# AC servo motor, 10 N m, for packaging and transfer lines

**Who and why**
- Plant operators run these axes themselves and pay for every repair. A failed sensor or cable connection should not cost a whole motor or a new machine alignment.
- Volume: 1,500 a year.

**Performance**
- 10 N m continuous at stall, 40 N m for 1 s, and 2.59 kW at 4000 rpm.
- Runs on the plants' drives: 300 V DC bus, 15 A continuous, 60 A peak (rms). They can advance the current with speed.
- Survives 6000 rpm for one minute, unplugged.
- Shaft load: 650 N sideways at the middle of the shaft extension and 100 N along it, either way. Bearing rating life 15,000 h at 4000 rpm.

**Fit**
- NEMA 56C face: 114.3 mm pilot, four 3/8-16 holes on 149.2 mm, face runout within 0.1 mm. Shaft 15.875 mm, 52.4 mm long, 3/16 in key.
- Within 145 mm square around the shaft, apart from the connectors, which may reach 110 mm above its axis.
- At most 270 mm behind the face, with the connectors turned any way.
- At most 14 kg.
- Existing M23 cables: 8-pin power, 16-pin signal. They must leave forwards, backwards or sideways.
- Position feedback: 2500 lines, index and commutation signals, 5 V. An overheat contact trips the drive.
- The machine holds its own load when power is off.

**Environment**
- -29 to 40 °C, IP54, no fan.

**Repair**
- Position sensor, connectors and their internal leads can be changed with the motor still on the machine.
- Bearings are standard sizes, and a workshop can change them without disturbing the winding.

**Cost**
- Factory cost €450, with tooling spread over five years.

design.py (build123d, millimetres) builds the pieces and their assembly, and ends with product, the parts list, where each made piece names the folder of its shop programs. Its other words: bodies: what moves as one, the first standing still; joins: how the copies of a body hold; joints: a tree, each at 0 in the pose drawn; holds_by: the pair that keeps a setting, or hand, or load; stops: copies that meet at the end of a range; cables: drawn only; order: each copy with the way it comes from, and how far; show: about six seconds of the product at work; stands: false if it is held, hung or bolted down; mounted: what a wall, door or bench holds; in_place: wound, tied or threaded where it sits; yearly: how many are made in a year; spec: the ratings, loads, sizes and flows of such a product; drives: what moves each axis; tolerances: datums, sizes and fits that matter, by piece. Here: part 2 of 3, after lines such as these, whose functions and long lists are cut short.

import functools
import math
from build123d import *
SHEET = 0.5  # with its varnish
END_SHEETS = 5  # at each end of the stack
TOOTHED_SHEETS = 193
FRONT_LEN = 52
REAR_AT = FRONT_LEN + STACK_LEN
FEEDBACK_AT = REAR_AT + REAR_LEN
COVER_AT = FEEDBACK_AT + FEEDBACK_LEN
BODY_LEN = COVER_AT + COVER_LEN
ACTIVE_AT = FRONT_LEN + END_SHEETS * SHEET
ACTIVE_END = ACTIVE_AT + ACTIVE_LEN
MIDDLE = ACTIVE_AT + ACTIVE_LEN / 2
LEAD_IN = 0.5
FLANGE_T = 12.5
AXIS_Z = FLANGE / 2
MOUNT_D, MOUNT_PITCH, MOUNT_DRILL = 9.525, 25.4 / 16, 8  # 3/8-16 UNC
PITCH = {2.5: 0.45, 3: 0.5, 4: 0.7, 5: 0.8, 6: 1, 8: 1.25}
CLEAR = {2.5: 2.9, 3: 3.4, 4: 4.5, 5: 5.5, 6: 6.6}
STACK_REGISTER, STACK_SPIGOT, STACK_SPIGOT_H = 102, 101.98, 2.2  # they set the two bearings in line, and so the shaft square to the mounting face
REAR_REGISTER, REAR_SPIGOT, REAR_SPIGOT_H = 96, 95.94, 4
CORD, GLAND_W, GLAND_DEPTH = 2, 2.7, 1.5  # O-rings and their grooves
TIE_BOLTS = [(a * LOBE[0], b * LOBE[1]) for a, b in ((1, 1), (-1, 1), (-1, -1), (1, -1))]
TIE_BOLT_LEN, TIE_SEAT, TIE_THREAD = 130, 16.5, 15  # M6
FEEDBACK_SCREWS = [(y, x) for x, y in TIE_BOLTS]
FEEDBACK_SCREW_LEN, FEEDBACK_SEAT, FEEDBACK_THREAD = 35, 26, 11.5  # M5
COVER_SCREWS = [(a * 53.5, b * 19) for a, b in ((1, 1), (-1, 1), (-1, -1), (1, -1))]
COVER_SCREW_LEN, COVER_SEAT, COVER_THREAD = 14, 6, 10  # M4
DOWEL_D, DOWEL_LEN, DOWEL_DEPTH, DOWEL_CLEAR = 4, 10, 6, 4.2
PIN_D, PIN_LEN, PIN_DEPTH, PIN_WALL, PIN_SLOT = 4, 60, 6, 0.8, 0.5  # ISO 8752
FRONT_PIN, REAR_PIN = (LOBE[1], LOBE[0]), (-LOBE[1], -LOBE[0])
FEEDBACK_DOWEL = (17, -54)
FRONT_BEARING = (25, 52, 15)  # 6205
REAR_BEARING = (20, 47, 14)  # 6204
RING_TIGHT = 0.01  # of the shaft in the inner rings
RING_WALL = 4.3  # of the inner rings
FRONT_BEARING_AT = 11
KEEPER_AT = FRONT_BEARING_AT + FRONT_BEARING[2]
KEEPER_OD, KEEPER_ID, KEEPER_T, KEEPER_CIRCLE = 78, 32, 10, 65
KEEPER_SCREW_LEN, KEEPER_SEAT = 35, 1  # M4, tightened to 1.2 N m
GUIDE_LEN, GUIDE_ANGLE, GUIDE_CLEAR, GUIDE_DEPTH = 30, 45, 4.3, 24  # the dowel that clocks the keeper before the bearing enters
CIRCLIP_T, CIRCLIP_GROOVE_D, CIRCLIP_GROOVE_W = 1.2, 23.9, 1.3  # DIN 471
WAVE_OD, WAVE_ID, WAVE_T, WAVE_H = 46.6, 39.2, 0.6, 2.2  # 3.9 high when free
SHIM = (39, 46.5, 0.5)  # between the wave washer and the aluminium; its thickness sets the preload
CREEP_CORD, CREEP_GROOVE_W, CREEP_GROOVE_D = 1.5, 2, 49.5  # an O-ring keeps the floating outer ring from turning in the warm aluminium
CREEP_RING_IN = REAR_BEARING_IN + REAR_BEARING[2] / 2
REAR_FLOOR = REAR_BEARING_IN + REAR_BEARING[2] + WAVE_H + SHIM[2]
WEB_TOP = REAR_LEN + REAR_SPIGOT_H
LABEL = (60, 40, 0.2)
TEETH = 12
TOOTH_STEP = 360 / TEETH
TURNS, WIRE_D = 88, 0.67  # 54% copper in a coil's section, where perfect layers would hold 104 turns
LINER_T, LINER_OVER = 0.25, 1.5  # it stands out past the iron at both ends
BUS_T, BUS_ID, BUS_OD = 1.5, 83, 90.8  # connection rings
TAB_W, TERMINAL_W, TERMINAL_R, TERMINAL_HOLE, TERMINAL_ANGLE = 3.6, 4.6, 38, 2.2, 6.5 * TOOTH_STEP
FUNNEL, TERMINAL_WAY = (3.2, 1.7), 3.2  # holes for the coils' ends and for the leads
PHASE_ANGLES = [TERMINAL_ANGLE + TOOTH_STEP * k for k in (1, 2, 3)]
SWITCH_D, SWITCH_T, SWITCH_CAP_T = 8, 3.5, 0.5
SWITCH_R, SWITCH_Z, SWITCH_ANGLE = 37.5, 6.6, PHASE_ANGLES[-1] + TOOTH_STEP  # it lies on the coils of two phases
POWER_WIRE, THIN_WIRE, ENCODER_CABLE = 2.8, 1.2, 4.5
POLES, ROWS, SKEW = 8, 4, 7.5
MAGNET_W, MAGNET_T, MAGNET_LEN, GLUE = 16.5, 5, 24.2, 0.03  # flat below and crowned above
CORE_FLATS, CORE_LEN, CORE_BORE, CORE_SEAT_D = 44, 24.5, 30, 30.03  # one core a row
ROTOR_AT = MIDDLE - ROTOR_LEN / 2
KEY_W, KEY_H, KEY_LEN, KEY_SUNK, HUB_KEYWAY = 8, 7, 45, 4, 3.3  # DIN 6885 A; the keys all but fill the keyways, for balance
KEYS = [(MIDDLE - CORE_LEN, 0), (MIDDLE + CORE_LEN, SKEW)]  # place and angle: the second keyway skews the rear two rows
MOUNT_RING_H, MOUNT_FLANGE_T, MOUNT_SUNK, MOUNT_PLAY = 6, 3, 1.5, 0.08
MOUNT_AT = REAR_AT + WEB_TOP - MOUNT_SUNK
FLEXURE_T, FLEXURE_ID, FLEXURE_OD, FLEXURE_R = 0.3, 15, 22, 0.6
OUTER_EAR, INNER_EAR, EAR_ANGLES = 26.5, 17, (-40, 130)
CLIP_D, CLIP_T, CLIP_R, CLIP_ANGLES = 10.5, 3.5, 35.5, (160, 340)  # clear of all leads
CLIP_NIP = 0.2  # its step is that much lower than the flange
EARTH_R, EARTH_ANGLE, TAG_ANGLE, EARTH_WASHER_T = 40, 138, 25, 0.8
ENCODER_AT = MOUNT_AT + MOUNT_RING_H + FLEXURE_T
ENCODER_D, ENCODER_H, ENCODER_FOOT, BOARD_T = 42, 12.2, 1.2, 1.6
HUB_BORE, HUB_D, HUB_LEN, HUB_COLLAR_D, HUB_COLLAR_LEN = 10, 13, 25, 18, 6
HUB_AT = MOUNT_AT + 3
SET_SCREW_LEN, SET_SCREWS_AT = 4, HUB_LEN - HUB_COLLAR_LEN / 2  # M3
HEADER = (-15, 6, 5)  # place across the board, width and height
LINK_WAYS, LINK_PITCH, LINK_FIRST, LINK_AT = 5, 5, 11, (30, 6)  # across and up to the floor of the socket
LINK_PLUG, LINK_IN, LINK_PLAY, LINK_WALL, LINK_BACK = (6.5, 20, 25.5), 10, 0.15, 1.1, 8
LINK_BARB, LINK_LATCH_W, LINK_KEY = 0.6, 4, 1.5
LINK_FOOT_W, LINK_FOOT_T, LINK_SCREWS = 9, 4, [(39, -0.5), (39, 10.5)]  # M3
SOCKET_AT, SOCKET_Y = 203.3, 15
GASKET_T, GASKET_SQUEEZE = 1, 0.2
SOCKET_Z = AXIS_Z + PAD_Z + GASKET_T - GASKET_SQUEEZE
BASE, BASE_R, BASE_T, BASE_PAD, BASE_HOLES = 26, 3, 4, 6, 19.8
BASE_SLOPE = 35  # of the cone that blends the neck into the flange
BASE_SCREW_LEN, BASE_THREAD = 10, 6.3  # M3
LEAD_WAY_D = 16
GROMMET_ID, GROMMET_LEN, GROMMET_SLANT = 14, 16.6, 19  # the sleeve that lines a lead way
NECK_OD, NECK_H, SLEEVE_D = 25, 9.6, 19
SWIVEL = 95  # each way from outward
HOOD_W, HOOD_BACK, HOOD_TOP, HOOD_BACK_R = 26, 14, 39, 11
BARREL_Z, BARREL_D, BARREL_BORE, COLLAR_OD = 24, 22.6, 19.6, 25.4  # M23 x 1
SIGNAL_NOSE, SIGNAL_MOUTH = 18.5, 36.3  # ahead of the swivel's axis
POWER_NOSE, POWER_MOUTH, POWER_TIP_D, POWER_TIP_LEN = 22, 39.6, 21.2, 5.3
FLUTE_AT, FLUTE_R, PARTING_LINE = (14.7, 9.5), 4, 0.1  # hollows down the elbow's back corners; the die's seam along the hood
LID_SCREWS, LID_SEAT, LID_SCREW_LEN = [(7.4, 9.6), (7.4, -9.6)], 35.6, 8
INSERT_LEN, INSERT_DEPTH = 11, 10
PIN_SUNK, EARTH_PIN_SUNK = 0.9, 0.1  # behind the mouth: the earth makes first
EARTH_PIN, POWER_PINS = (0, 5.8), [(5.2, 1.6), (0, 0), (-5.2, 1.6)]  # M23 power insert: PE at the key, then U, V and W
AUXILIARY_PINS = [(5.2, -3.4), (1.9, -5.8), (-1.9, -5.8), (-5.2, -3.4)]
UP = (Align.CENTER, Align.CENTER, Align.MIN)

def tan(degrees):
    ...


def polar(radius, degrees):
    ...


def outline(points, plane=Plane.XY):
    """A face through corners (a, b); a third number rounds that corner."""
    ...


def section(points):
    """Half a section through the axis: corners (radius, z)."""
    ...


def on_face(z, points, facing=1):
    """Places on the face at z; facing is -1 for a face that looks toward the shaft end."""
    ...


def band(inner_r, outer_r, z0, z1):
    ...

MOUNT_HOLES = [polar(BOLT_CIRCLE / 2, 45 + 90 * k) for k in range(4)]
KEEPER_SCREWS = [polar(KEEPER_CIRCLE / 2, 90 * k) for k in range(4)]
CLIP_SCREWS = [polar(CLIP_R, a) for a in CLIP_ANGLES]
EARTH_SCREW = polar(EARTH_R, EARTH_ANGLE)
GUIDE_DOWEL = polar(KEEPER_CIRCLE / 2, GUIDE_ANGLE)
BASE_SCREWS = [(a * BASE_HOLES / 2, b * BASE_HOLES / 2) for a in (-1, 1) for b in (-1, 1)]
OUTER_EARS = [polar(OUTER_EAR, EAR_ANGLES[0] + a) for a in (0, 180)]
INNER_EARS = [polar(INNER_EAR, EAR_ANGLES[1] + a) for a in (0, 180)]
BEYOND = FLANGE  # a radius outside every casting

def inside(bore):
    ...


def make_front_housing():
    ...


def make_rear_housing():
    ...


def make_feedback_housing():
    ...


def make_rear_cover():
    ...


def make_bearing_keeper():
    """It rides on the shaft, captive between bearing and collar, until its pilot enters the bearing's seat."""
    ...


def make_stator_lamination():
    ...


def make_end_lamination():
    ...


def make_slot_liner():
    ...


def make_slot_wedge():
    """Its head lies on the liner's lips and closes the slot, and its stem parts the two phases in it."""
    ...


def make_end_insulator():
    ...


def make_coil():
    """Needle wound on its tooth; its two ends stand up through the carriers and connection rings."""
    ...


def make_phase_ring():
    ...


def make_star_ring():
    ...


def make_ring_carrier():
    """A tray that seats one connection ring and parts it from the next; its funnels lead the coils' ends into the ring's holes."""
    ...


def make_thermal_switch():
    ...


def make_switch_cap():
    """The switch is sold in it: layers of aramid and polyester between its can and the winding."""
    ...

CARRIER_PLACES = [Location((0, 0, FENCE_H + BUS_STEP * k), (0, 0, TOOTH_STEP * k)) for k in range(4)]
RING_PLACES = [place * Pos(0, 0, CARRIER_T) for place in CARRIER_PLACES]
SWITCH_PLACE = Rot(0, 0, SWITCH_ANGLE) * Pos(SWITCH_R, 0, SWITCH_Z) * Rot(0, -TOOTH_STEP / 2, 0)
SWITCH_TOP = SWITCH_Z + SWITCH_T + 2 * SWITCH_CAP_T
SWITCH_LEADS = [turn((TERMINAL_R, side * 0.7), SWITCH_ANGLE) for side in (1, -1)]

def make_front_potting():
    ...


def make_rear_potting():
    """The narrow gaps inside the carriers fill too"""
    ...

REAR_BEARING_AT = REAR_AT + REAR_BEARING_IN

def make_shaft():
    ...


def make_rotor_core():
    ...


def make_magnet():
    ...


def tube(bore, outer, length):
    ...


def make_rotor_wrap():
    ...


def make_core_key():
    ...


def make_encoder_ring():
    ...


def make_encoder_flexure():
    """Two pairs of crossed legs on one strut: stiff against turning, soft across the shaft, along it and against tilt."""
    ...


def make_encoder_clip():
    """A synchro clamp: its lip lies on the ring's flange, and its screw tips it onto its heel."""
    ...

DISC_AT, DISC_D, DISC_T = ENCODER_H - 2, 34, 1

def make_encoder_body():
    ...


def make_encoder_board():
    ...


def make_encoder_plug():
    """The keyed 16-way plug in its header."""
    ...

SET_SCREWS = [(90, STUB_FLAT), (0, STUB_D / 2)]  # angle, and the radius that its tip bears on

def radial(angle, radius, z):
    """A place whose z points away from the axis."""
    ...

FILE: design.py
def make_encoder_hub():
    disc, collar = ENCODER_AT - HUB_AT + DISC_AT, HUB_LEN - HUB_COLLAR_LEN
    with BuildPart() as hub:
        revolve(section([(HUB_BORE / 2, LEAD_IN), (HUB_BORE / 2 + LEAD_IN, 0), (HUB_D / 2, 0), (HUB_D / 2, disc - 1.4), (HUB_D / 2 + 3, disc - 1.4), (HUB_D / 2 + 3, disc),
                         (HUB_D / 2, disc), (HUB_D / 2, collar), (HUB_COLLAR_D / 2, collar), (HUB_COLLAR_D / 2, HUB_LEN), (HUB_BORE / 2, HUB_LEN)]), Axis.Z)
        with Locations([radial(angle, 0, SET_SCREWS_AT) for angle, _ in SET_SCREWS]):
            Cylinder(3 / 2, HUB_COLLAR_D, align=UP, mode=Mode.SUBTRACT)
    return hub.part


def make_encoder_disc():
    return tube(HUB_D, DISC_D, DISC_T)


# The bought plug and socket of the stator's leads. The plug goes in along +y, up to y = 0; z = 0 is the web.

LINK_ROWS = [LINK_FIRST + LINK_PITCH * k for k in range(LINK_WAYS)]
LINK_MIDDLE = (LINK_ROWS[0] + LINK_ROWS[-1]) / 2
LINK_TOP = LINK_MIDDLE + LINK_PLUG[2] / 2
LINK_CATCH = 1.5 - LINK_IN


def link_section(grow):
    """One corner is cut off, as the key."""
    half, low, high = LINK_PLUG[0] / 2 + grow, LINK_TOP - LINK_PLUG[2] - grow, LINK_TOP + grow
    return outline([(LINK_KEY - half, low), (half, low), (half, high), (-half, high), (-half, low + LINK_KEY)], Plane.XZ)


def wire_holes(y):
    with BuildPart() as holes:
        with Locations([(0, y, z) for z in LINK_ROWS]):
            Cylinder(TERMINAL_WAY / 2, 3, rotation=(90, 0, 0))
    return holes.part


def make_stator_plug():
    with BuildPart() as plug:
        extrude(link_section(0), amount=LINK_PLUG[1], dir=(0, -1, 0))
        chamfer(plug.faces().sort_by(Axis.Y)[-1].edges(), LEAD_IN)
        barb = [(LINK_CATCH, LINK_TOP), (LINK_CATCH + 2.5, LINK_TOP), (LINK_CATCH, LINK_TOP + LINK_PLAY + LINK_BARB)]
        extrude(outline(barb, Plane.YZ), amount=LINK_LATCH_W / 4 - LINK_PLAY, both=True)
        add(wire_holes(-LINK_PLUG[1]), mode=Mode.SUBTRACT)
    return plug.part


def make_stator_socket():
    """The latch is its end wall, which faces the cover."""
    half, top = LINK_PLUG[0] / 2 + LINK_PLAY + LINK_WALL, LINK_TOP + LINK_PLAY + LINK_WALL
    low, foot = 2 * LINK_MIDDLE - top, half - LINK_WALL
    with BuildPart() as socket:
        side = [(-half, low), (foot, low), (foot, 0), (foot + LINK_FOOT_W, 0), (foot + LINK_FOOT_W, LINK_FOOT_T), (half + 1, LINK_FOOT_T), (half + 1, low + 4), (half, low + 6), (half, top), (-half, top)]
        extrude(outline(side, Plane.XZ.offset(LINK_IN)), amount=LINK_IN + LINK_BACK, dir=(0, 1, 0))
        extrude(link_section(LINK_PLAY), amount=LINK_IN, dir=(0, -1, 0), mode=Mode.SUBTRACT)
        with BuildSketch(Plane.XY.offset(LINK_TOP)):
            with Locations((0, LINK_CATCH - 0.05)):
                Rectangle(LINK_LATCH_W / 2, 3, align=(Align.CENTER, Align.MIN))
            with Locations([(side * LINK_LATCH_W / 2, 0) for side in (-1, 1)]):
                Rectangle(0.6, LINK_IN, align=(Align.CENTER, Align.MAX))
        extrude(amount=2 * LINK_WALL, mode=Mode.SUBTRACT)
        add(wire_holes(LINK_BACK), mode=Mode.SUBTRACT)
        with Locations([(x - LINK_AT[0], y - LINK_AT[1]) for x, y in LINK_SCREWS]):
            Cylinder(CLEAR[3] / 2, LINK_FOOT_T, align=UP, mode=Mode.SUBTRACT)
    return socket.part


# The bought receptacles. The barrel points to -x, and the swivel's axis is z.

STOP_LUG = 20  # degrees wide
SLEEVE_FROM = 1


def sector(radius, start, size, z):
    with BuildSketch(Plane.XY.offset(z)) as fan:
        with BuildLine():
            arc = CenterArc((0, 0), radius, start, size)
            Polyline(arc @ 1, (0, 0), arc @ 0)
        make_face()
    return fan.sketch


def make_connector_gasket():
    with BuildPart() as gasket:
        with BuildSketch():
            RectangleRounded(BASE - 0.6, BASE - 0.6, BASE_R)
            Circle(LEAD_WAY_D / 2 + 0.5, mode=Mode.SUBTRACT)
            with Locations(BASE_SCREWS):
                Circle(3.2 / 2, mode=Mode.SUBTRACT)
        extrude(amount=GASKET_T)
    return gasket.part


def make_lead_sleeve():
    """Cut on the slant, to reach just past the bore all round; it hangs from z = 0, its long side toward +y."""
    with BuildPart() as sleeve:
        revolve(band(GROMMET_ID / 2, LEAD_WAY_D / 2, -2 * GROMMET_LEN, 0), Axis.Z)
        split(bisect_by=Plane.XY.offset(-GROMMET_LEN).rotated((-GROMMET_SLANT, 0, 0)), keep=Keep.TOP)
    return sleeve.part


def make_connector_base():
    """The elbow swings through the half on its +y side."""
    with BuildPart() as base:
        with BuildSketch():
            RectangleRounded(BASE, BASE, BASE_R)
        extrude(amount=BASE_PAD)
        crest = BASE / 2 - 0.2
        revolve(inside([(crest + BASE_PAD / tan(BASE_SLOPE), 0), (crest, BASE_PAD)]) + band(0, BASE, 0, BASE_T), Axis.Z, mode=Mode.INTERSECT)
        Cylinder(NECK_OD / 2, NECK_H, align=UP)
        with BuildSketch(Plane.XY.offset(BASE_T)):  # room for the screw heads
            with PolarLocations((BASE_HOLES / 2 + 3) * math.sqrt(2), 4, 45):
                RectangleRounded(12.2, 12.2, 3.1, rotation=45)
        extrude(amount=NECK_H, mode=Mode.SUBTRACT)
        with Locations(BASE_SCREWS):
            Cylinder(3.2 / 2, BASE_T, align=UP, mode=Mode.SUBTRACT)
        revolve(inside([(LEAD_WAY_D / 2, 0), (LEAD_WAY_D / 2, SLEEVE_FROM), (SLEEVE_D / 2, SLEEVE_FROM), (SLEEVE_D / 2, NECK_H)]), Axis.Z, mode=Mode.SUBTRACT)
        sweep_angle = 2 * SWIVEL + STOP_LUG
        extrude(sector(SLEEVE_D / 2 + 1.1, 90 - sweep_angle / 2, sweep_angle, NECK_H - 2.5), amount=2.5, dir=(0, 0, 1), mode=Mode.SUBTRACT)
    return base.part


def hood_section(x, width, z0, z1, low_r, top_r):
    half = width / 2
    return outline([(-half, z0, low_r), (half, z0, low_r), (half, z1, top_r), (-half, z1, top_r)], Plane.YZ.offset(x))


def connector_back(inset=0.0):
    """The upright drum behind the swivel's axis."""
    with BuildPart() as drum:
        half, back = HOOD_W / 2 - inset, HOOD_BACK - inset
        extrude(outline([(-6, -half), (back, -half, HOOD_BACK_R), (back, half, HOOD_BACK_R), (-6, half)], Plane.XY.offset(NECK_H)), amount=HOOD_TOP - NECK_H, dir=(0, 0, 1))
        fillet(drum.edges().filter_by(Plane.XY).filter_by_position(Axis.X, -5, BEYOND), 2.5)
    return drum.part


def seam_side():
    """All that lies behind and below the seam between hood and elbow."""
    with BuildPart() as side:
        with BuildSketch(Plane.XZ):
            with BuildLine():
                rise = Spline((-4.2, NECK_H - 1), (-3.4, 16), (-3, BARREL_Z), (-1, 28.2), (3.3, 31.8))
                shelf = Spline(rise @ 1, (8.7, 32.4), (12, 33.4), (HOOD_BACK + 1, 36))
                Polyline(shelf @ 1, (HOOD_BACK + 1, NECK_H - 1), rise @ 0)
            make_face()
        extrude(amount=HOOD_W, both=True)
    return side.part


def lead_room():
    with BuildPart() as room:
        Cylinder(LEAD_WAY_D / 2, BARREL_Z, align=UP)
        with Locations((0, 0, BARREL_Z)):
            Sphere(BARREL_BORE / 2 - 0.6, rotation=(0, 90, 0))
        with BuildSketch(Plane.YZ):
            with Locations((0, BARREL_Z)):
                Circle(BARREL_BORE / 2 - 0.8)
        extrude(amount=-POWER_MOUTH)
    return room.part


def make_connector_elbow():
    with BuildPart() as elbow:
        add(connector_back(0.25))
        with Locations(on_face(NECK_H + 1.5, LID_SCREWS)):  # bosses under the lid screws
            Cylinder(2.7, HOOD_TOP, align=UP)
        with Locations([(FLUTE_AT[0], side * FLUTE_AT[1]) for side in (-1, 1)]):
            Cylinder(FLUTE_R, HOOD_TOP, align=UP, mode=Mode.SUBTRACT)
        add(seam_side(), mode=Mode.INTERSECT)
        revolve(inside([(SLEEVE_D / 2, SLEEVE_FROM), (SLEEVE_D / 2, NECK_H), (NECK_OD / 2 - 2, NECK_H), (NECK_OD / 2 - 2, NECK_H + 2)]), Axis.Z)
        extrude(sector(SLEEVE_D / 2 + 1, 180 - STOP_LUG / 2, STOP_LUG, NECK_H - 2.3), amount=2.3, dir=(0, 0, 1))
        add(lead_room(), mode=Mode.SUBTRACT)
        with Locations(on_face(LID_SEAT, LID_SCREWS, -1)):
            Cylinder(2.5 / 2, LID_SCREW_LEN + 1.5, align=UP, mode=Mode.SUBTRACT)
    return elbow.part


def hood(nose, mouth, tip_len):
    """Lid, chin and threaded barrel in one; tip_len is the plain length ahead of the thread."""
    barrel = Plane((-mouth, 0, BARREL_Z), x_dir=(0, 1, 0), z_dir=(1, 0, 0))
    length, r = mouth - nose, BARREL_D / 2
    tip_r = POWER_TIP_D / 2 if tip_len else r - 0.3
    first = tip_len or 1.2
    turns = min(9, int(length - first - 4.2))
    ridges = [p for k in range(turns) for p in ((r - 0.5, first + k), (r, first + k + 0.4), (r, first + k + 0.6))]
    with BuildPart() as part:
        add(connector_back())
        split(bisect_by=Plane.YZ, keep=Keep.TOP)
        loft([hood_section(0, HOOD_W, NECK_H, HOOD_TOP, 2.5, 2.5),
              hood_section(-0.3 * nose, HOOD_W, NECK_H - 0.6, HOOD_TOP - 0.1, 3.5, 3),
              hood_section(-0.6 * nose, HOOD_W, NECK_H - 2.4, HOOD_TOP - 0.6, 7, 5),
              hood_section(-0.85 * nose, HOOD_W, NECK_H - 2.5, HOOD_TOP - 1.3, 10, 9),
              hood_section(-nose, HOOD_W, NECK_H - 1.2, BARREL_Z + HOOD_W / 2 + 0.1, 12.5, 12.5)])
        with Locations((0, 0, BARREL_Z)):
            Box(nose - 1, HOOD_W + 2 * PARTING_LINE, 2 * PARTING_LINE, align=(Align.MAX, Align.CENTER, Align.CENTER))
        # the arrow that marks the keyway
        extrude(outline([(-nose, 0), (-nose + 10, 2), (-nose + 10, -2)], Plane.XY.offset(HOOD_TOP - 0.6)), amount=4, dir=(0, 0, -1))
        revolve(barrel.location * section([(0, 0), (tip_r - 0.4, 0), (tip_r, 0.4), *([(tip_r, first - 0.2)] if tip_len else []), *ridges, (r - 0.5, first + turns), (r - 0.1, first + turns + 0.3), (r - 0.1, length - 3.9), (r - 0.7, length - 3.9),
                                           (r - 0.7, length - 1.9), (COLLAR_OD / 2 - 0.3, length - 1.9), (COLLAR_OD / 2, length - 1.5), (COLLAR_OD / 2, length + 0.3), (0, length + 0.3)]), Axis(barrel.origin, barrel.z_dir))
        with Locations(barrel):
            with Locations((r + 0.4, 0), (-r - 0.4, 0)):  # flats interrupt the thread
                Box(2, 8, first + turns + 0.2, align=UP, mode=Mode.SUBTRACT)
            Cylinder(BARREL_BORE / 2, INSERT_DEPTH + INSERT_LEN, align=UP, mode=Mode.SUBTRACT)
        add(seam_side(), mode=Mode.SUBTRACT)
        revolve(inside([(NECK_OD / 2 + 0.3, 0), (NECK_OD / 2 + 0.3, NECK_H + 0.1), (NECK_OD / 2 - 2, NECK_H + 0.1), (NECK_OD / 2 - 2, NECK_H + 2)]), Axis.Z, mode=Mode.SUBTRACT)
        add(lead_room(), mode=Mode.SUBTRACT)
        with Locations(on_face(LID_SEAT, LID_SCREWS)):
            Cylinder(CLEAR[2.5] / 2, 10, mode=Mode.SUBTRACT)
        with BuildSketch(Plane.XY.offset(LID_SEAT)):
            with Locations([(x, y + math.copysign(2, y)) for x, y in LID_SCREWS]):
                SlotCenterToCenter(4, 6.2, rotation=90)
        with BuildSketch(Plane.XY.offset(HOOD_TOP - 2)):  # two latch windows
            with Locations((HOOD_BACK - 3, 2.6), (HOOD_BACK - 3, -2.6)):
                Rectangle(2, 3)
        extrude(amount=5, mode=Mode.SUBTRACT)
    return part.part


def make_power_hood():
    return hood(POWER_NOSE, POWER_MOUTH, POWER_TIP_LEN)


def make_signal_hood():
    return hood(SIGNAL_NOSE, SIGNAL_MOUTH, 0)


SIGNAL_PINS = [polar(6.6, 90 + 360 / 11 * k) for k in range(11)] + [polar(3.1, 90 + 72 * k) for k in range(5)]


def insert(pins):
    with BuildPart() as part:
        Cylinder(BARREL_BORE / 2, INSERT_LEN, align=UP)
        for place, d in pins:
            with Locations(place):
                Cylinder(d / 2, INSERT_LEN, align=UP, mode=Mode.SUBTRACT)
    return part.part


def make_power_insert():
    return insert([(p, 2) for p in (EARTH_PIN, *POWER_PINS)] + [(p, 1) for p in AUXILIARY_PINS])


def make_signal_insert():
    return insert([(p, 1) for p in SIGNAL_PINS])


def make_pin(d, sunk=PIN_SUNK):
    """A crimp contact; z = 0 is the front of the insert."""
    with BuildPart() as pin:
        revolve(section([(0, sunk - INSERT_DEPTH), (d / 2, sunk - INSERT_DEPTH, 0.45 * d), (d / 2, INSERT_LEN), (0.7 * d, INSERT_LEN), (0.7 * d, INSERT_LEN + 1.5), (0, INSERT_LEN + 1.5)]), Axis.Z)
    return pin.part


# Standard parts


def cap_screw(d, length):
    head, key = {3: (5.5, 2.5), 4: (7, 3), 5: (8.5, 4), 6: (10, 5)}[d]
    with BuildPart() as screw:
        revolve(section([(0, -length), (d / 2 - 0.12 * d, -length), (d / 2, 0.12 * d - length), (d / 2, 0), (head / 2, 0), (head / 2, 0.9 * d), (head / 2 - 0.1 * d, d), (0, d)]), Axis.Z)
        with BuildSketch(Plane.XY.offset(d)):
            RegularPolygon(key / 2, 6, major_radius=False)
        extrude(amount=-0.55 * d, mode=Mode.SUBTRACT)
    return screw.part


def pan_screw(d, length):
    head, high = {2.5: (5, 2.1), 3: (5.6, 2.4), 4: (8, 3.1)}[d]
    with BuildPart() as screw:
        revolve(section([(0, -length), (d / 2 - 0.12 * d, -length), (d / 2, 0.12 * d - length), (d / 2, 0), (head / 2, 0), (head / 2, high, 0.55 * high), (0, high)]), Axis.Z)
        with BuildSketch(Plane.XY.offset(high)):
            Rectangle(0.5 * head, 0.12 * head)
            Rectangle(0.12 * head, 0.5 * head)
        extrude(amount=-0.55 * high, mode=Mode.SUBTRACT)
    return screw.part


def set_screw(d, length):
    with BuildPart() as screw:
        revolve(section([(0, -length), (d / 2 - 0.12 * d, -length), (d / 2, 0.12 * d - length), (d / 2, 0), (0, 0)]), Axis.Z)
        with BuildSketch():
            RegularPolygon(d / 4, 6, major_radius=False)
        extrude(amount=-0.39 * length, mode=Mode.SUBTRACT)
    return screw.part


def make_dowel(length=DOWEL_LEN):
    with BuildPart() as dowel:
        Cylinder(DOWEL_D / 2, length, align=UP)
        chamfer(dowel.edges().filter_by(GeomType.CIRCLE), 0.4)
    return dowel.part


def make_spring_pin():
    """It clocks a housing, and presses on the bare edge of each sheet that it passes, to earth it."""
    with BuildPart() as pin:
        Cylinder(PIN_D / 2, PIN_LEN, align=UP)
        chamfer(pin.edges().filter_by(GeomType.CIRCLE), PIN_WALL / 2)
        Cylinder(PIN_D / 2 - PIN_WALL, PIN_LEN, align=UP, mode=Mode.SUBTRACT)
        Box(PIN_D, PIN_SLOT, PIN_LEN, align=(Align.MIN, Align.CENTER, Align.MIN), mode=Mode.SUBTRACT)
    return pin.part


def inner_ring(bearing):
    bore, _, width = bearing
    with BuildPart() as ring:
        revolve(section([(bore / 2, 0, 1), (bore / 2 + RING_WALL, 0), (bore / 2 + RING_WALL, width), (bore / 2, width, 1)]), Axis.Z)
    return ring.part


def outer_ring(bearing):
    """With the balls and seals."""
    bore, outer, width = bearing
    near, seal = bore / 2 + RING_WALL + 0.05, outer / 2 - RING_WALL
    with BuildPart() as ring:
        revolve(section([(near, 0.3), (seal, 0.3), (seal, 0), (outer / 2, 0, 1), (outer / 2, width, 1), (seal, width), (seal, width - 0.3), (near, width - 0.3)]), Axis.Z)
    return ring.part


def make_circlip():
    inner, lug, back, wide, gap, hole = CIRCLIP_GROOVE_D / 2, 4.4, 3, 4, 4.2, 2
    across, down = (gap + wide) / 2, (Align.CENTER, Align.MAX)
    with BuildPart() as ring:
        with BuildSketch() as flat:
            with Locations((0, 0.2 * back)):
                Circle(inner + 0.8 * back)
            with Locations((-across, -0.6 * inner), (across, -0.6 * inner)):
                Rectangle(wide, inner + lug, align=down)
            Circle(inner + lug, mode=Mode.INTERSECT)
            Circle(inner, mode=Mode.SUBTRACT)
            Rectangle(gap, inner + 2 * lug, align=down, mode=Mode.SUBTRACT)
            fillet(flat.vertices(), 0.15 * back)
            with Locations([(side * across, -math.sqrt((inner + lug - hole) ** 2 - across**2)) for side in (-1, 1)]):
                Circle(hole / 2, mode=Mode.SUBTRACT)
        extrude(amount=CIRCLIP_T)
    return ring.part


def make_wave_washer():
    wave = (WAVE_H - WAVE_T) / 2
    rims = [Edge.make_spline([(*polar(d / 2, a), wave + wave * math.cos(math.radians(3 * a))) for a in range(0, 360, 10)], periodic=True) for d in (WAVE_ID, WAVE_OD)]
    with BuildPart() as washer:
        extrude(Face.make_surface_from_curves(*rims), amount=WAVE_T, dir=(0, 0, 1))
    return washer.part


TAG_T, TAG_REACH, TAG_BARREL = 0.8, 11.8, 4


def make_earth_terminal():
    with BuildPart() as terminal:
        with BuildSketch():
            Circle(8.5 / 2)
            Rectangle(TAG_REACH - 4.2, 0.85 * TAG_BARREL, align=(Align.MIN, Align.CENTER))
            Circle(4.3 / 2, mode=Mode.SUBTRACT)
        extrude(amount=TAG_T)
        with BuildSketch(Plane.YZ.offset(TAG_REACH)):
            with Locations((0, TAG_BARREL / 2)):
                Circle(TAG_BARREL / 2)
                Circle(TAG_BARREL / 2 - TAG_T, mode=Mode.SUBTRACT)
        extrude(amount=-4.8)
    return terminal.part


def make_o_ring(bore, cord):
    with BuildPart() as ring:
        Torus((bore + cord) / 2, cord / 2)
    return ring.part


def make_rating_label():
    with BuildPart() as label:
        with BuildSketch():
            RectangleRounded(*LABEL[:2], 2)
        extrude(amount=LABEL[2])
    return label.part


# Places in the product


def at(x, point=(0, 0), angle=0, facing=1):
    """Station x on the motor's axis; point is across and up from it."""
    return Plane((x, point[0], AXIS_Z + point[1]), x_dir=(0, 1, 0), z_dir=(1, 0, 0)).location * Rot(0, 0, angle) * Rot(0 if facing > 0 else 180, 0, 0)


def spot(x, point=(0, 0)):
    return [x, point[0], AXIS_Z + point[1]]


POWER = Pos(SOCKET_AT, SOCKET_Y, SOCKET_Z)
SIGNAL = Pos(SOCKET_AT, -SOCKET_Y, SOCKET_Z)
EARTH_PLACE = at(REAR_AT + WEB_TOP + EARTH_WASHER_T, EARTH_SCREW, TAG_ANGLE)
LINK = at(REAR_AT + WEB_TOP, LINK_AT)


def pole_angle(row, pole):
    return 360 / POLES * pole + KEYS[row // 2][1]


def in_barrel(socket, ahead, point=(0, 0)):
    return socket * Plane((-ahead, point[0], BARREL_Z + point[1]), x_dir=(0, 1, 0), z_dir=(1, 0, 0)).location


if __name__ == "__main__":
    toothed, plain, coil, liner, wedge, magnet = make_stator_lamination(), make_end_lamination(), make_coil(), make_slot_liner(), make_slot_wedge(), make_magnet()
    core, key, spring_pin, clip, insulator = make_rotor_core(), make_core_key(), make_spring_pin(), make_encoder_clip(), make_end_insulator()
    stack_seal, rear_seal, barrel_seal = make_o_ring(STACK_REGISTER, CORD), make_o_ring(REAR_REGISTER, CORD), make_o_ring(21, 1.8)
    gasket, base, elbow, thick_pin, thin_pin = make_connector_gasket(), make_connector_base(), make_connector_elbow(), make_pin(2), make_pin(1)
    tie_bolt, feedback_screw, cover_screw, keeper_screw = cap_screw(6, TIE_BOLT_LEN), cap_screw(5, FEEDBACK_SCREW_LEN), cap_screw(4, COVER_SCREW_LEN), cap_screw(4, KEEPER_SCREW_LEN)
    base_screw, lid_screw, flexure_screw, clip_screw = pan_screw(3, BASE_SCREW_LEN), pan_screw(2.5, LID_SCREW_LEN), pan_screw(3, 6), pan_screw(3, 10)

    sleeve, carrier, hub_screw = make_lead_sleeve(), make_ring_carrier(), set_screw(3, SET_SCREW_LEN)
    teeth = [TOOTH_STEP * k for k in range(TEETH)]
    assembly = Compound(children=[
        at(0) * make_front_housing(),  # Front housing-1
        *[at(x + SHEET * k) * plain for x in (FRONT_LEN, ACTIVE_END) for k in range(END_SHEETS)],  # End lamination
        *[at(ACTIVE_AT + SHEET * k) * toothed for k in range(TOOTHED_SHEETS)],  # Stator lamination
        at(REAR_AT) * make_rear_housing(),  # Rear housing-1
        at(FEEDBACK_AT) * make_feedback_housing(),  # Feedback housing-1
        at(COVER_AT) * make_rear_cover(),  # Rear cover-1
        at(BODY_LEN) * make_rating_label(),  # Rating label-1
        *[at(ACTIVE_AT - LINER_OVER, angle=a + TOOTH_STEP / 2) * liner for a in teeth],  # Slot liner
        *[at(ACTIVE_AT - LINER_OVER, angle=a + TOOTH_STEP / 2) * wedge for a in teeth],  # Slot wedge
        at(ACTIVE_AT, facing=-1) * insulator,  # End insulator-1
        at(ACTIVE_END) * insulator,  # End insulator-2
        *[at(MIDDLE, angle=a) * coil for a in teeth],  # Stator coil
        *[at(ACTIVE_END) * place * carrier for place in CARRIER_PLACES],  # Ring carrier
        at(ACTIVE_END) * RING_PLACES[0] * make_star_ring(),  # Star ring-1
        *[at(ACTIVE_END) * place * make_phase_ring() for place in RING_PLACES[1:]],  # Phase ring
        at(ACTIVE_END) * SWITCH_PLACE * make_thermal_switch(),  # Thermal switch-1
        at(ACTIVE_END) * SWITCH_PLACE * make_switch_cap(),  # Insulating cap-1
        at(ACTIVE_AT, facing=-1) * make_front_potting(),  # Front potting-1
        at(ACTIVE_END) * make_rear_potting(),  # Rear potting-1
        at(0) * make_shaft(),  # Shaft-1
        *[Pos(x, 0, AXIS_Z) * Rot(angle, 0, 0) * Pos(0, 0, CORE_BORE / 2 - KEY_SUNK) * key for x, angle in KEYS],  # Core key
        *[at(ROTOR_AT + CORE_LEN * row, angle=90 + KEYS[row // 2][1]) * core for row in range(ROWS)],  # Rotor core
        *[at(ROTOR_AT + CORE_LEN * (row + 0.5) - MAGNET_LEN / 2, angle=pole_angle(row, k)) * magnet for row in range(ROWS) for k in range(POLES)],  # Rotor magnet
        at(ROTOR_AT) * make_rotor_wrap(),  # Rotor wrap-1
        at(FRONT_BEARING_AT) * inner_ring(FRONT_BEARING),  # Front bearing inner ring-1
        at(FRONT_BEARING_AT) * outer_ring(FRONT_BEARING),  # Front bearing outer ring-1
        at(FRONT_BEARING_AT - CIRCLIP_T) * make_circlip(),  # Circlip-1
        at(KEEPER_AT) * make_bearing_keeper(),  # Bearing keeper-1
        at(KEEPER_AT + KEEPER_T - GUIDE_LEN, GUIDE_DOWEL) * make_dowel(GUIDE_LEN),  # Guide dowel-1
        *[at(KEEPER_SEAT, p, facing=-1) * keeper_screw for p in KEEPER_SCREWS],  # Keeper screw, thread lock
        at(REAR_BEARING_AT) * inner_ring(REAR_BEARING),  # Rear bearing inner ring-1
        at(REAR_BEARING_AT) * outer_ring(REAR_BEARING),  # Rear bearing outer ring-1
        at(REAR_BEARING_AT + REAR_BEARING[2]) * make_wave_washer(),  # Wave washer-1
        at(REAR_AT + REAR_FLOOR - SHIM[2]) * tube(*SHIM),  # Shim ring-1
        at(REAR_AT + CREEP_RING_IN) * make_o_ring(REAR_BEARING[1], CREEP_CORD),  # Bearing O-ring-1
        *[at(x) * stack_seal for x in (FRONT_LEN - GLAND_DEPTH / 2, REAR_AT + GLAND_DEPTH / 2)],  # Stack O-ring
        *[at(x) * rear_seal for x in (FEEDBACK_AT + GLAND_DEPTH / 2, COVER_AT - GLAND_DEPTH / 2)],  # Rear O-ring
        at(FRONT_LEN - PIN_DEPTH, FRONT_PIN, -60) * spring_pin,  # Spring pin-1
        at(REAR_AT + PIN_DEPTH - PIN_LEN, REAR_PIN, -60) * spring_pin,  # Spring pin-2
        at(FEEDBACK_AT - DOWEL_DEPTH, FEEDBACK_DOWEL) * make_dowel(),  # Dowel-1
        *[at(REAR_AT + TIE_SEAT, p) * tie_bolt for p in TIE_BOLTS],  # Tie bolt
        *[at(FEEDBACK_AT + FEEDBACK_SEAT, p) * feedback_screw for p in FEEDBACK_SCREWS],  # Housing screw
        *[at(COVER_AT + COVER_SEAT, p) * cover_screw for p in COVER_SCREWS],  # Cover screw, thread lock
        at(MOUNT_AT, angle=EAR_ANGLES[0]) * make_encoder_ring(),  # Encoder ring-1
        at(MOUNT_AT + MOUNT_RING_H) * make_encoder_flexure(),  # Encoder flexure-1
        *[at(ENCODER_AT - FLEXURE_T, p, facing=-1) * flexure_screw for p in INNER_EARS],  # Flexure screw, thread lock
        *[at(ENCODER_AT, p) * flexure_screw for p in OUTER_EARS],  # Flexure screw, thread lock
        *[at(REAR_AT + WEB_TOP + CLIP_NIP, p, a) * clip for p, a in zip(CLIP_SCREWS, CLIP_ANGLES)],  # Encoder clip
        *[at(REAR_AT + WEB_TOP + CLIP_NIP + CLIP_T, p) * clip_screw for p in CLIP_SCREWS],  # Clip screw, thread lock
        at(ENCODER_AT) * make_encoder_body(),  # Encoder body-1
        at(ENCODER_AT + ENCODER_H) * make_encoder_board(),  # Encoder board-1
        at(ENCODER_AT + ENCODER_H + BOARD_T, (HEADER[0], 0)) * make_encoder_plug(),  # Encoder plug-1
        at(HUB_AT) * make_encoder_hub(),  # Encoder hub-1
        at(ENCODER_AT + DISC_AT) * make_encoder_disc(),  # Encoder disc-1
        *[at(HUB_AT) * radial(angle, tip + SET_SCREW_LEN, SET_SCREWS_AT) * hub_screw for angle, tip in SET_SCREWS],  # Hub set screw, thread lock
        LINK * make_stator_socket(),  # Stator socket-1
        LINK * make_stator_plug(),  # Stator plug-1
        *[at(REAR_AT + WEB_TOP + LINK_FOOT_T, p) * clip_screw for p in LINK_SCREWS],  # Socket screw, thread lock
        at(REAR_AT + WEB_TOP, EARTH_SCREW) * tube(4.3, 9, EARTH_WASHER_T),  # Earth washer-1
        EARTH_PLACE * make_earth_terminal(),  # Earth terminal-1
        EARTH_PLACE * Pos(0, 0, TAG_T) * pan_screw(4, 8),  # Earth screw-1
        *[socket * Pos(0, 0, GASKET_SQUEEZE / 2 - GASKET_T) * gasket for socket in (POWER, SIGNAL)],  # Connector gasket
        *[socket * Pos(0, 0, -GASKET_T) * sleeve for socket in (POWER, SIGNAL * Rot(0, 0, 180))],  # Lead sleeve
        POWER * base,  # Connector base-1
        SIGNAL * Rot(0, 0, 180) * base,  # Connector base-2
        *[socket * Pos(x, y, BASE_T) * base_screw for socket in (POWER, SIGNAL) for x, y in BASE_SCREWS],  # Base screw, thread lock
        *[socket * elbow for socket in (POWER, SIGNAL)],  # Connector elbow
        POWER * make_power_hood(),  # Power hood-1
        SIGNAL * make_signal_hood(),  # Signal hood-1
        *[socket * Pos(x, y, LID_SEAT) * lid_screw for socket in (POWER, SIGNAL) for x, y in LID_SCREWS],  # Lid screw
        *[in_barrel(socket, nose + 2.9) * barrel_seal for socket, nose in ((POWER, POWER_NOSE), (SIGNAL, SIGNAL_NOSE))],  # Barrel O-ring
        in_barrel(POWER, POWER_MOUTH - INSERT_DEPTH) * make_power_insert(),  # Power insert-1
        in_barrel(SIGNAL, SIGNAL_MOUTH - INSERT_DEPTH) * make_signal_insert(),  # Signal insert-1
        *[in_barrel(POWER, POWER_MOUTH - INSERT_DEPTH, p) * thick_pin for p in POWER_PINS],  # Power pin
        in_barrel(POWER, POWER_MOUTH - INSERT_DEPTH, EARTH_PIN) * make_pin(2, EARTH_PIN_SUNK),  # Earth pin-1
        *[in_barrel(POWER, POWER_MOUTH - INSERT_DEPTH, p) * thin_pin for p in AUXILIARY_PINS],  # Auxiliary pin
        *[in_barrel(SIGNAL, SIGNAL_MOUTH - INSERT_DEPTH, p) * thin_pin for p in SIGNAL_PINS],  # Signal pin
    ])


def copies(name, count, first=1):
    return [f"{name}-{k}" for k in range(first, first + count)]


def put(names, way=(1, 0, 0), travel=30):
    return {"put": [names] if isinstance(names, str) else names, "from": list(way), "travel": travel}


def bought(name, material, finish, grams, **more):
    return {"bought": name, "material": material, "finish": finish, "grams": grams, **more}


def thread(d, start, end, pitch=None, male=False):
    return {"male": male, "d": d, "pitch": pitch or PITCH[d], "from": list(start), "to": list(end)}


AHEAD, BEHIND, ABOVE = (-1, 0, 0), (1, 0, 0), (0, 0, 1)
BLACK, PLATED = "#27262b paint", "#b9b29f metal"
ENCODER = "optical encoder, 2500 lines with index and 8-pole commutation tracks, 5 V, -30 to 120 C, hollow shaft 10"
RECEPTACLE = "M23 rotatable angled receptacle housing, flange 26"
POWER_INSERT = "M23 power connector insert, 8 pins, 630 V 28 A"
THERMAL_SWITCH = "bimetal thermal switch, 155 C, opens when hot, 500 V 1 A, in a cap for reinforced insulation, tested at 3.75 kV"
BEARING = "ball bearing {}-2RS C3, sealed with FKM, greased for -29 to 155 C"
SIGNAL_INSERT = "M23 signal connector insert, 16 pins, 125 V 7 A"
SHEETS = copies("End lamination", END_SHEETS) + copies("Stator lamination", TOOTHED_SHEETS) + copies("End lamination", END_SHEETS, END_SHEETS + 1)
PINNED_SHEETS = int((PIN_LEN - PIN_DEPTH) / SHEET) - 1  # from each end; the two pins overlap in the middle
COILS, MAGNETS = copies("Stator coil", TEETH), copies("Rotor magnet", ROWS * POLES)
POWER_CONTACTS = ["Power insert-1", *copies("Power pin", 3), "Earth pin-1", *copies("Auxiliary pin", 4)]
SIGNAL_CONTACTS = ["Signal insert-1", *copies("Signal pin", len(SIGNAL_PINS))]
ENCODER_PARTS = ["Encoder body-1", "Encoder board-1", "Encoder plug-1", "Encoder hub-1", "Encoder disc-1"]


def rising(socket, body, offset, pin, mouth):
    """A lead's way up through a receptacle to the back of its pin."""
    x, y, z = socket.position
    tail = x - mouth + INSERT_DEPTH + INSERT_LEN + 1.5
    bend = BARREL_Z + pin[1] - (offset[0] + 9.5)
    return [["frame", [x + offset[0], y + offset[1], z - 17], ABOVE], [body, [x + offset[0], y + offset[1], z + bend], ABOVE],
            [body, [x - 9.5, y + pin[0], z + BARREL_Z + pin[1]], AHEAD], [body, [tail, y + pin[0], z + BARREL_Z + pin[1]], AHEAD]]


def lead(d, finish, points):
    return {"d": d, "finish": finish, "through": [["frame", list(p), list(way)] for p, way in points]}


def power_lead(d, finish, start, offset, pin):
    return {"d": d, "finish": finish, "through": [*lead(d, finish, start)["through"], *rising(POWER, "power swivel", offset, pin, POWER_MOUTH)]}


def on_link(row, up):
    return tuple((LINK * Pos(0, up, LINK_ROWS[row])).position), ABOVE


def stator_lead(d, finish, point, x, row):
    """Out of the potting, through the window in the rear housing, and round under the encoder to its row of the plug."""
    level, angle = REAR_AT + WEB_TOP + LINK_ROWS[row], round(math.degrees(math.atan2(point[1], point[0]))) % 360
    bends = [(spot(level, polar(TERMINAL_R, a)), (0, *polar(1, a + 90))) for a in range(angle + 18, round(SWITCH_ANGLE), 30)]
    return lead(d, finish, [(spot(ACTIVE_END + x, point), BEHIND), (spot(level - LINK_FIRST, point), BEHIND), *bends, on_link(row, -LINK_PLUG[1])])


# The five ways of the stator's plug: wire, colour, where it starts on the stator, its place in the lead way, and its pin
WAYS_TO_PINS = [
    *[(THIN_WIRE, "white plastic", point, SWITCH_TOP - SWITCH_CAP_T, (-4.5, side * 2.2), AUXILIARY_PINS[k]) for point, side, k in zip(SWITCH_LEADS, (-1, 1), (2, 1))],
    *[(POWER_WIRE, finish, polar(TERMINAL_R, PHASE_ANGLES[k]), RING_PLACES[k + 1].position.Z + BUS_T, (0.5, 4.4 * (1 - k)), POWER_PINS[k])
      for k, finish in ((2, "blue plastic"), (1, "red plastic"), (0, "black plastic"))],
]
EARTH_WAY = tuple((EARTH_PLACE * Pos(1, 0, 0)).position - EARTH_PLACE.position)
K5 = [0.002 - RING_TIGHT, 0.011 - RING_TIGHT]  # on a bearing's bore

product = {
    "name": "AC servo motor",
    "yearly": 1500,
    "pieces": {
        # The four castings are aged to T6 before machining; the black paint goes on the closed motor in one coat
        "Front housing": {"folder": "front_housing", "material": "aluminium A356", "finish": BLACK,
                          "threads": [thread(MOUNT_D, (*p, 0), (*p, FLANGE_T), MOUNT_PITCH) for p in MOUNT_HOLES]},
        "Stator lamination": {"folder": "stator_lamination", "material": "electrical steel M400-50A", "finish": BLACK, "inside": "steel"},
        "End lamination": {"folder": "end_lamination", "material": "electrical steel M400-50A", "finish": BLACK, "inside": "steel"},
        "Rear housing": {"folder": "rear_housing", "material": "aluminium A356", "finish": BLACK, "inside": "aluminium"},
        "Feedback housing": {"folder": "feedback_housing", "material": "aluminium A356", "finish": BLACK, "inside": "aluminium"},
        "Rear cover": {"folder": "rear_cover", "material": "aluminium A356", "finish": "#e6ddd5 paint"},
        "Shaft": {"folder": "shaft", "material": "alloy steel 42CrMo4", "finish": "bright steel"},
        "Rotor core": {"folder": "rotor_core", "material": "sintered steel", "finish": "steel"},
        "Bearing keeper": {"folder": "bearing_keeper", "material": "aluminium 6061-T6", "finish": "aluminium"},
        "End insulator": {"folder": "end_insulator", "material": "PPS-GF40", "finish": "black plastic"},
        "Ring carrier": {"folder": "ring_carrier", "material": "PPS-GF40", "finish": "black plastic"},
        "Slot liner": {"folder": "slot_liner", "material": "PPSU", "finish": "#e0c98a plastic"},  # film for 180 C
        "Slot wedge": {"folder": "slot_wedge", "material": "PPSU", "finish": "#b98f4e plastic"},  # extruded profile
        "Phase ring": {"folder": "phase_ring", "material": "copper", "finish": "tin"},
        "Star ring": {"folder": "star_ring", "material": "copper", "finish": "tin"},
        "Encoder ring": {"folder": "encoder_ring", "material": "aluminium 6061-T6", "finish": "aluminium"},
        "Encoder flexure": {"folder": "encoder_flexure", "material": "stainless spring steel 301", "finish": "stainless steel"},
        # Wire, resin and filament are bought; coils, potting and wrap are made from them in place
        "Stator coil": bought(f"enamelled copper wire {WIRE_D}, grade 2, class H, {TURNS} turns", "copper", "copper", 66),
        "Front potting": bought("ceramic-filled epoxy potting resin, class H", "epoxy resin", "#56626b plastic", 56),
        "Rear potting": bought("ceramic-filled epoxy potting resin, class H", "epoxy resin", "#56626b plastic", 97),
        "Thermal switch": bought(THERMAL_SWITCH, "steel", "bright steel", 1),
        "Insulating cap": bought(THERMAL_SWITCH, "aramid", "white plastic", 0.1),
        "Rotor magnet": bought(f"NdFeB crowned magnet N42UH, 180 C, {MAGNET_W} x {MAGNET_LEN} x {MAGNET_T}, nickel plated", "NdFeB", "nickel", 13.7),
        "Rotor wrap": bought("aramid filament band in epoxy resin", "aramid", "#c9a832 plastic", 9),
        "Core key": bought("parallel key DIN6885 A 8 x 7 x 45, steel C45", "steel C45", "bright steel", 19),
        "Front bearing inner ring": bought(BEARING.format(6205), "bearing steel 100Cr6", "bright steel", 42),
        "Front bearing outer ring": bought(BEARING.format(6205), "bearing steel 100Cr6", "bright steel", 86),
        "Rear bearing inner ring": bought(BEARING.format(6204), "bearing steel 100Cr6", "bright steel", 33),
        "Rear bearing outer ring": bought(BEARING.format(6204), "bearing steel 100Cr6", "bright steel", 73),
        "Circlip": bought("shaft circlip DIN 471 25 x 1.2, groove 23.9 x 1.3", "spring steel", "blackened spring steel", 1.8),
        "Wave washer": bought("wave spring washer for bearing 6204, 46.6 x 39.2 x 0.6, 90 N", "spring steel", "bright steel", 2.3, flexible=True),
        "Shim ring": bought("bearing shim ring for a bore of 47, 39 x 46.5 x 0.5", "spring steel", "bright steel", 2),
        "Stack O-ring": {"bought": "ORING 102x2", "material": "rubber FKM"},
        "Rear O-ring": {"bought": "ORING 96x2", "material": "rubber FKM"},
        "Bearing O-ring": {"bought": f"ORING {REAR_BEARING[1]}x{CREEP_CORD}", "material": "rubber FKM"},
        "Spring pin": bought(f"slotted spring pin ISO 8752 {PIN_D} x {PIN_LEN}, heavy duty, 11.24 kN", "spring steel", "bright steel", 3.6),
        "Dowel": {"bought": "ISO2338 4x10"},
        "Guide dowel": {"bought": f"ISO2338 {DOWEL_D}x{GUIDE_LEN}"},
        "Tie bolt": {"bought": f"ISO4762 M6x{TIE_BOLT_LEN}"},
        "Housing screw": {"bought": f"ISO4762 M5x{FEEDBACK_SCREW_LEN}"},
        "Cover screw, thread lock": {"bought": f"ISO4762 M4x{COVER_SCREW_LEN}"},
        "Keeper screw, thread lock": {"bought": f"ISO4762 M4x{KEEPER_SCREW_LEN}"},
        "Flexure screw, thread lock": {"bought": "ISO7045 M3x6"},
        "Clip screw, thread lock": {"bought": "ISO7045 M3x10"},
        "Earth screw": {"bought": "ISO7045 M4x8"},
        "Base screw, thread lock": {"bought": f"ISO7045 M3x{BASE_SCREW_LEN}"},
        "Lid screw": {"bought": f"ISO7045 M2.5x{LID_SCREW_LEN}"},
        "Socket screw, thread lock": {"bought": "ISO7045 M3x10"},
        "Hub set screw, thread lock": {"bought": f"ISO4026 M3x{SET_SCREW_LEN}"},
        "Stator socket": bought("keyed connector socket with mounting foot, 5 pins, pitch 5, 600 V 25 A, 150 C", "PA6-GF30 V0", "white plastic", 7),
        "Stator plug": bought("keyed connector plug, 5 pins, pitch 5, 600 V 25 A, 150 C", "PA6-GF30 V0", "white plastic", 5),
        "Earth washer": bought("serrated lock washer DIN 6798 A M4", "spring steel", "zinc steel", 0.2),
        "Earth terminal": bought("crimp ring terminal M4, bare, 1.5-2.5 mm2", "copper, tinned", "tin", 0.7),
        "Encoder clip": bought("synchro clamp for M3, 10.5 x 3.5", "stainless steel 303", "stainless steel", 2),
        "Encoder body": bought(ENCODER, "PPS-GF40", "black plastic", 22, threads=[thread(3, (*p, 0), (*p, ENCODER_FOOT + 5)) for p in INNER_EARS]),
        "Encoder board": bought(ENCODER, "FR4", "#1d6b3a plastic", 6),
        "Encoder plug": bought(ENCODER, "PA6-GF30", "white plastic", 1),
        "Encoder hub": bought(ENCODER, "stainless steel 303", "stainless steel", 17,
                              threads=[thread(3, *((*polar(d / 2, angle), SET_SCREWS_AT) for d in (HUB_COLLAR_D, HUB_BORE))) for angle, _ in SET_SCREWS]),
        "Encoder disc": bought(ENCODER, "glass", "clear", 2),
        "Connector gasket": bought("flat gasket for M23 flange, 25.4 x 25.4 x 1", "rubber FKM", "black rubber", 0.7),
        "Lead sleeve": bought("silicone sleeving, class H, 14 x 16", "silicone", "#8c3b25 rubber", 0.9),
        "Connector base": bought(RECEPTACLE, "zinc", PLATED, 17),
        "Connector elbow": bought(RECEPTACLE, "zinc", PLATED, 35, threads=[thread(2.5, (*p, LID_SEAT - 3.4), (*p, LID_SEAT - LID_SCREW_LEN - 1.5)) for p in LID_SCREWS]),
        "Power hood": bought(RECEPTACLE, "zinc", PLATED, 70),
        "Signal hood": bought(RECEPTACLE, "zinc", PLATED, 62),
        "Barrel O-ring": {"bought": "ORING 21x1.8", "material": "rubber FKM"},
        "Power insert": bought(POWER_INSERT, "PBT-GF30 V0", "#8a8683 plastic", 5),
        "Power pin": bought(POWER_INSERT, "brass", "gold", 0.6),
        "Earth pin": bought(POWER_INSERT, "brass", "gold", 0.6),
        "Auxiliary pin": bought(POWER_INSERT, "brass", "gold", 0.2),
        "Signal insert": bought(SIGNAL_INSERT, "PBT-GF30 V0", "#6b4a2e plastic", 5),
        "Signal pin": bought(SIGNAL_INSERT, "brass", "gold", 0.2),
        "Rating label": bought("self-adhesive aluminium foil label 60 x 40", "aluminium", "aluminium", 1),
    },
    "bodies": {
        "frame": ["Front housing-1"],
        "rotor": ["Shaft-1", *copies("Core key", 2), *copies("Rotor core", ROWS), *MAGNETS, "Rotor wrap-1", "Front bearing inner ring-1", "Rear bearing inner ring-1", "Circlip-1",
                  "Encoder hub-1", "Encoder disc-1", *copies("Hub set screw, thread lock", 2)],
        "power swivel": ["Connector elbow-1", "Power hood-1", "Lid screw-1", "Lid screw-2", "Barrel O-ring-1", *POWER_CONTACTS],
        "signal swivel": ["Connector elbow-2", "Signal hood-1", "Lid screw-3", "Lid screw-4", "Barrel O-ring-2", *SIGNAL_CONTACTS],
    },
    "joins": [
        *[[a, b, "glue"] for a, b in zip(SHEETS, SHEETS[1:])],  # the sheets' bonding varnish, baked under pressure
        *[[f"Slot liner-{k + 1}", COILS[k], "glue"] for k in range(TEETH)],  # the resin is drawn through the slots under vacuum, and bonds these to the iron
        *[[f"Slot wedge-{k + 1}", COILS[k], "glue"] for k in range(TEETH)],
        *[[potted, "Rear potting-1", "glue"] for potted in (*COILS, "Star ring-1", *copies("Phase ring", 3), *copies("Ring carrier", 4), "Insulating cap-1")],
        *[[coil, "Front potting-1", "glue"] for coil in COILS],
        *[[coil, "Star ring-1", "solder"] for coil in COILS],  # SnSb5, which melts at 235 C
        *[[coil, f"Phase ring-{(k - 1) % 3 + 1}", "solder"] for k, coil in enumerate(COILS)],
        ["End insulator-1", "Stator lamination-1", "glue"], ["End insulator-2", f"Stator lamination-{TOOTHED_SHEETS}", "glue"],
        ["Front potting-1", "End insulator-1", "glue"], ["Rear potting-1", "End insulator-2", "glue"],
        *[[core, "Shaft-1", "press"] for core in copies("Rotor core", ROWS)],  # shrunk on warm, 0.008 to 0.03 tight
        *[[magnet, f"Rotor core-{k // POLES + 1}", "glue"] for k, magnet in enumerate(MAGNETS)],
        *[["Rotor wrap-1", magnet, "glue"] for magnet in MAGNETS],
        ["Front bearing inner ring-1", "Shaft-1", "press"], ["Rear bearing inner ring-1", "Shaft-1", "press"], ["Circlip-1", "Shaft-1", "snap"],
        *[["Spring pin-1", held, "press"] for held in ("Front housing-1", *SHEETS[:PINNED_SHEETS])],  # 4.5 across when free
        *[["Spring pin-2", held, "press"] for held in ("Rear housing-1", *SHEETS[-PINNED_SHEETS:])],
        ["Dowel-1", "Rear housing-1", "press"],  # m6 in H7, tapped in and captive between two blind holes
        ["Guide dowel-1", "Bearing keeper-1", "press"], ["Stator plug-1", "Stator socket-1", "snap"],
        *[[sleeve, "Feedback housing-1", "press"] for sleeve in copies("Lead sleeve", 2)],
        ["Power insert-1", "Power hood-1", "press"], ["Signal insert-1", "Signal hood-1", "press"],  # they latch in their barrels
        ["Rating label-1", "Rear cover-1", "glue"],
    ],
    "joints": [
        {"name": "shaft", "type": "hinge", "on": "frame", "moves": "rotor", "at": spot(FRONT_BEARING_AT + FRONT_BEARING[2] / 2), "axis": BEHIND},
        {"name": "power swivel", "type": "hinge", "on": "frame", "moves": "power swivel", "at": [SOCKET_AT, SOCKET_Y, SOCKET_Z + BASE_PAD], "axis": [0, 0, -1],
         "range": [90 - SWIVEL, 90 + SWIVEL], "holds_by": ["Connector base-1", "Connector elbow-1"]},
        {"name": "signal swivel", "type": "hinge", "on": "frame", "moves": "signal swivel", "at": [SOCKET_AT, -SOCKET_Y, SOCKET_Z + BASE_PAD], "axis": [0, 0, 1],
         "range": [90 - SWIVEL, 90 + SWIVEL], "holds_by": ["Connector base-2", "Connector elbow-2"]},
    ],
    "stops": [{"joint": joint, "at": 90 + side * SWIVEL, "between": [f"Connector elbow-{k}", f"Connector base-{k}"]} for k, joint in ((1, "power swivel"), (2, "signal swivel")) for side in (-1, 1)],
    # Four coils in parallel a phase, in star: 0.53 ohm and 57.7 V rms for each 1000 rpm between lines, cold
    # For 6.2 N m at 4000 rpm on the 300 V bus the drive leads the current, by 14 degrees warm (7.5 A rms) and 39 degrees cold (8.5 A rms)
    "drives": [{"joint": "shaft", "by": ["Stator coil-1", "Rotor magnet-1"], "rated": 10, "peak": 40, "speed": 4000 * 6, "brake": False}],
    # Supply, all from the drive in its cabinet, which has the fuses, the current limit and the safe torque off:
    #   motor rail: 300 V DC bus, switched to three phases; 10 N m take 10.6 A rms cold and 11.5 A warm; 40 N m take 47 A rms cold and 52 A warm, as the teeth saturate.
    #     The drive allows that for 1 s within a mean of 11.6 A rms, which warms leads and contacts by under 10 K; power receptacle (28 A lasting),
    #     leads U, V, W of 2.5 mm2 to the stator's socket and plug (25 A lasting), and on to the phase rings
    #   protective earth: power receptacle, 2.5 mm2 to the earth screw on the rear housing; screws bond the other housings and the receptacles, spring pins the sheets
    #   thermal switch: 24 V 10 mA from the drive's trip input, which cuts the phases; two auxiliary pins of the power receptacle, two ways of the stator's plug
    #   encoder: 5 V 0.2 A from the drive's feedback port; signal receptacle, screened bundle with A, B, Z, U, V, W and their complements to the encoder's plug
    "cables": [
        *[stator_lead(d, finish, point, x, row) for row, (d, finish, point, x, _, _) in enumerate(WAYS_TO_PINS)],
        *[power_lead(d, finish, [on_link(row, LINK_BACK)], offset, pin) for row, (d, finish, _, _, offset, pin) in enumerate(WAYS_TO_PINS)],
        power_lead(POWER_WIRE, "#6fae2b plastic", [(tuple((EARTH_PLACE * Pos(TAG_REACH, 0, TAG_BARREL / 2)).position), EARTH_WAY),
                                                   (spot(SOCKET_AT - 5.5, (-4, 32)), (0.7, 0.68, -0.2)), (spot(SOCKET_AT + 3, (8, 32)), (0.3, 0.85, 0.4))], (4.5, 0), EARTH_PIN),
        # the bundle's cores fan out to the sixteen pins behind the insert
        {"d": ENCODER_CABLE, "finish": "grey plastic", "through": [["frame", spot(ENCODER_AT + ENCODER_H + BOARD_T + HEADER[2] / 2, (HEADER[0], 8.5)), ABOVE],
                                                                   *rising(SIGNAL, "signal swivel", (4.2, 0), (0, 0), SIGNAL_MOUTH)]},
    ],
    "order": [
        {"group": "stator", "steps": [
            {"put": SHEETS[:1]}, *[put(sheet, travel=2) for sheet in SHEETS[1:]], put("Spring pin-1", AHEAD, 60), put("Spring pin-2", travel=60),
            put(copies("Slot liner", TEETH), travel=105), put("End insulator-1", AHEAD, 10), put("End insulator-2", travel=10),
            {"put": COILS, "in_place": "wound"}, put(copies("Slot wedge", TEETH), travel=125), put(["Thermal switch-1", "Insulating cap-1"], travel=20),
            *[put(piece, travel=15) for pair in zip(copies("Ring carrier", 4), ["Star ring-1", *copies("Phase ring", 3)]) for piece in pair],
            {"put": ["Front potting-1", "Rear potting-1"], "in_place": "poured"}]},
        {"group": "keeper", "steps": [{"put": ["Bearing keeper-1"]}, put("Guide dowel-1", AHEAD, 12)]},
        {"group": "rotor", "steps": [
            {"put": ["Shaft-1"]},
            *[step for k, (_, angle) in enumerate(KEYS) for step in (put(f"Core key-{k + 1}", (0, *polar(1, 90 + angle)), 10), *(put(core, travel=165) for core in copies("Rotor core", 2, 2 * k + 1)))],
            # each magnet is set straight down between its ribs; they are magnetised once the rotor is wrapped
            *[put(magnet, (0, *polar(1, pole_angle(*divmod(k, POLES)))), 8) for k, magnet in enumerate(MAGNETS)],
            {"put": ["Rotor wrap-1"], "in_place": "wound"},  # then balanced by drilling the cores' end faces
            put("@keeper", AHEAD, 95), put(["Front bearing inner ring-1", "Front bearing outer ring-1"], AHEAD, 85), put("Circlip-1", AHEAD, 70),
            put(["Rear bearing inner ring-1", "Rear bearing outer ring-1"], travel=60)]},
        {"group": "rear end", "steps": [
            {"put": ["Rear housing-1"]}, put(["Stack O-ring-2", "Shim ring-1"], AHEAD, 35), put("Wave washer-1", AHEAD, 35), put("Bearing O-ring-1", AHEAD, 25), put("Dowel-1", travel=15)]},
        {"group": "encoder", "steps": [
            {"put": ENCODER_PARTS}, put("Encoder flexure-1", AHEAD, 10), put(copies("Flexure screw, thread lock", 2), AHEAD, 10)]},
        {"group": "power hood", "steps": [{"put": ["Power hood-1"]}, put("Barrel O-ring-1", AHEAD, 20)]},
        {"group": "signal hood", "steps": [{"put": ["Signal hood-1"]}, put("Barrel O-ring-2", AHEAD, 20)]},
        {"put": ["Front housing-1"]}, put("Stack O-ring-1", travel=15),
        put("@rotor", travel=115), put(copies("Keeper screw, thread lock", 4), AHEAD, 40),
        put("@stator", travel=185), put("@rear end", travel=70), put(copies("Tie bolt", 4), travel=145),
        # the stub centres the encoder before its flexure is screwed down; the set screws are tightened last, with the flexure lying flat
        put("Encoder ring-1", travel=35), put(copies("Encoder clip", 2)), put(copies("Clip screw, thread lock", 2)), put("@encoder", travel=40), put(copies("Flexure screw, thread lock", 2, 3), travel=30),
        *[put(f"Hub set screw, thread lock-{k + 1}", (0, *polar(1, angle)), 10) for k, (angle, _) in enumerate(SET_SCREWS)],
        put("Rear O-ring-1", travel=40), put("Feedback housing-1", travel=45), put(copies("Housing screw", 4), travel=50),
        put(copies("Lead sleeve", 2), ABOVE, 25), put(copies("Connector gasket", 2), ABOVE, 10), put(copies("Connector base", 2), ABOVE, 10), put(copies("Base screw, thread lock", 8), ABOVE, 20), put(copies("Connector elbow", 2), ABOVE, 15),
        put("@power hood", (-1, 0, 1), 50), put("@signal hood", (-1, 0, 1), 50), put(copies("Lid screw", 4), ABOVE, 15),
        # the harnesses come with their contacts crimped on: these are fed out through the barrels and latched in the inserts, which are then pushed home
        put(POWER_CONTACTS, AHEAD, 30), put(SIGNAL_CONTACTS, AHEAD, 30), put("Earth washer-1", travel=40), put("Earth terminal-1", travel=40), put("Earth screw-1", travel=40),
        put("Stator socket-1", travel=40), put(copies("Socket screw, thread lock", 2), travel=40), {"put": ["Stator plug-1"], "path": [[0, 0, -LINK_IN - 1], [30, 0, 0]]},
        put("Rear O-ring-2", travel=10), put("Rear cover-1", travel=15), put(copies("Cover screw, thread lock", 4), travel=25), put("Rating label-1", travel=5),
    ],
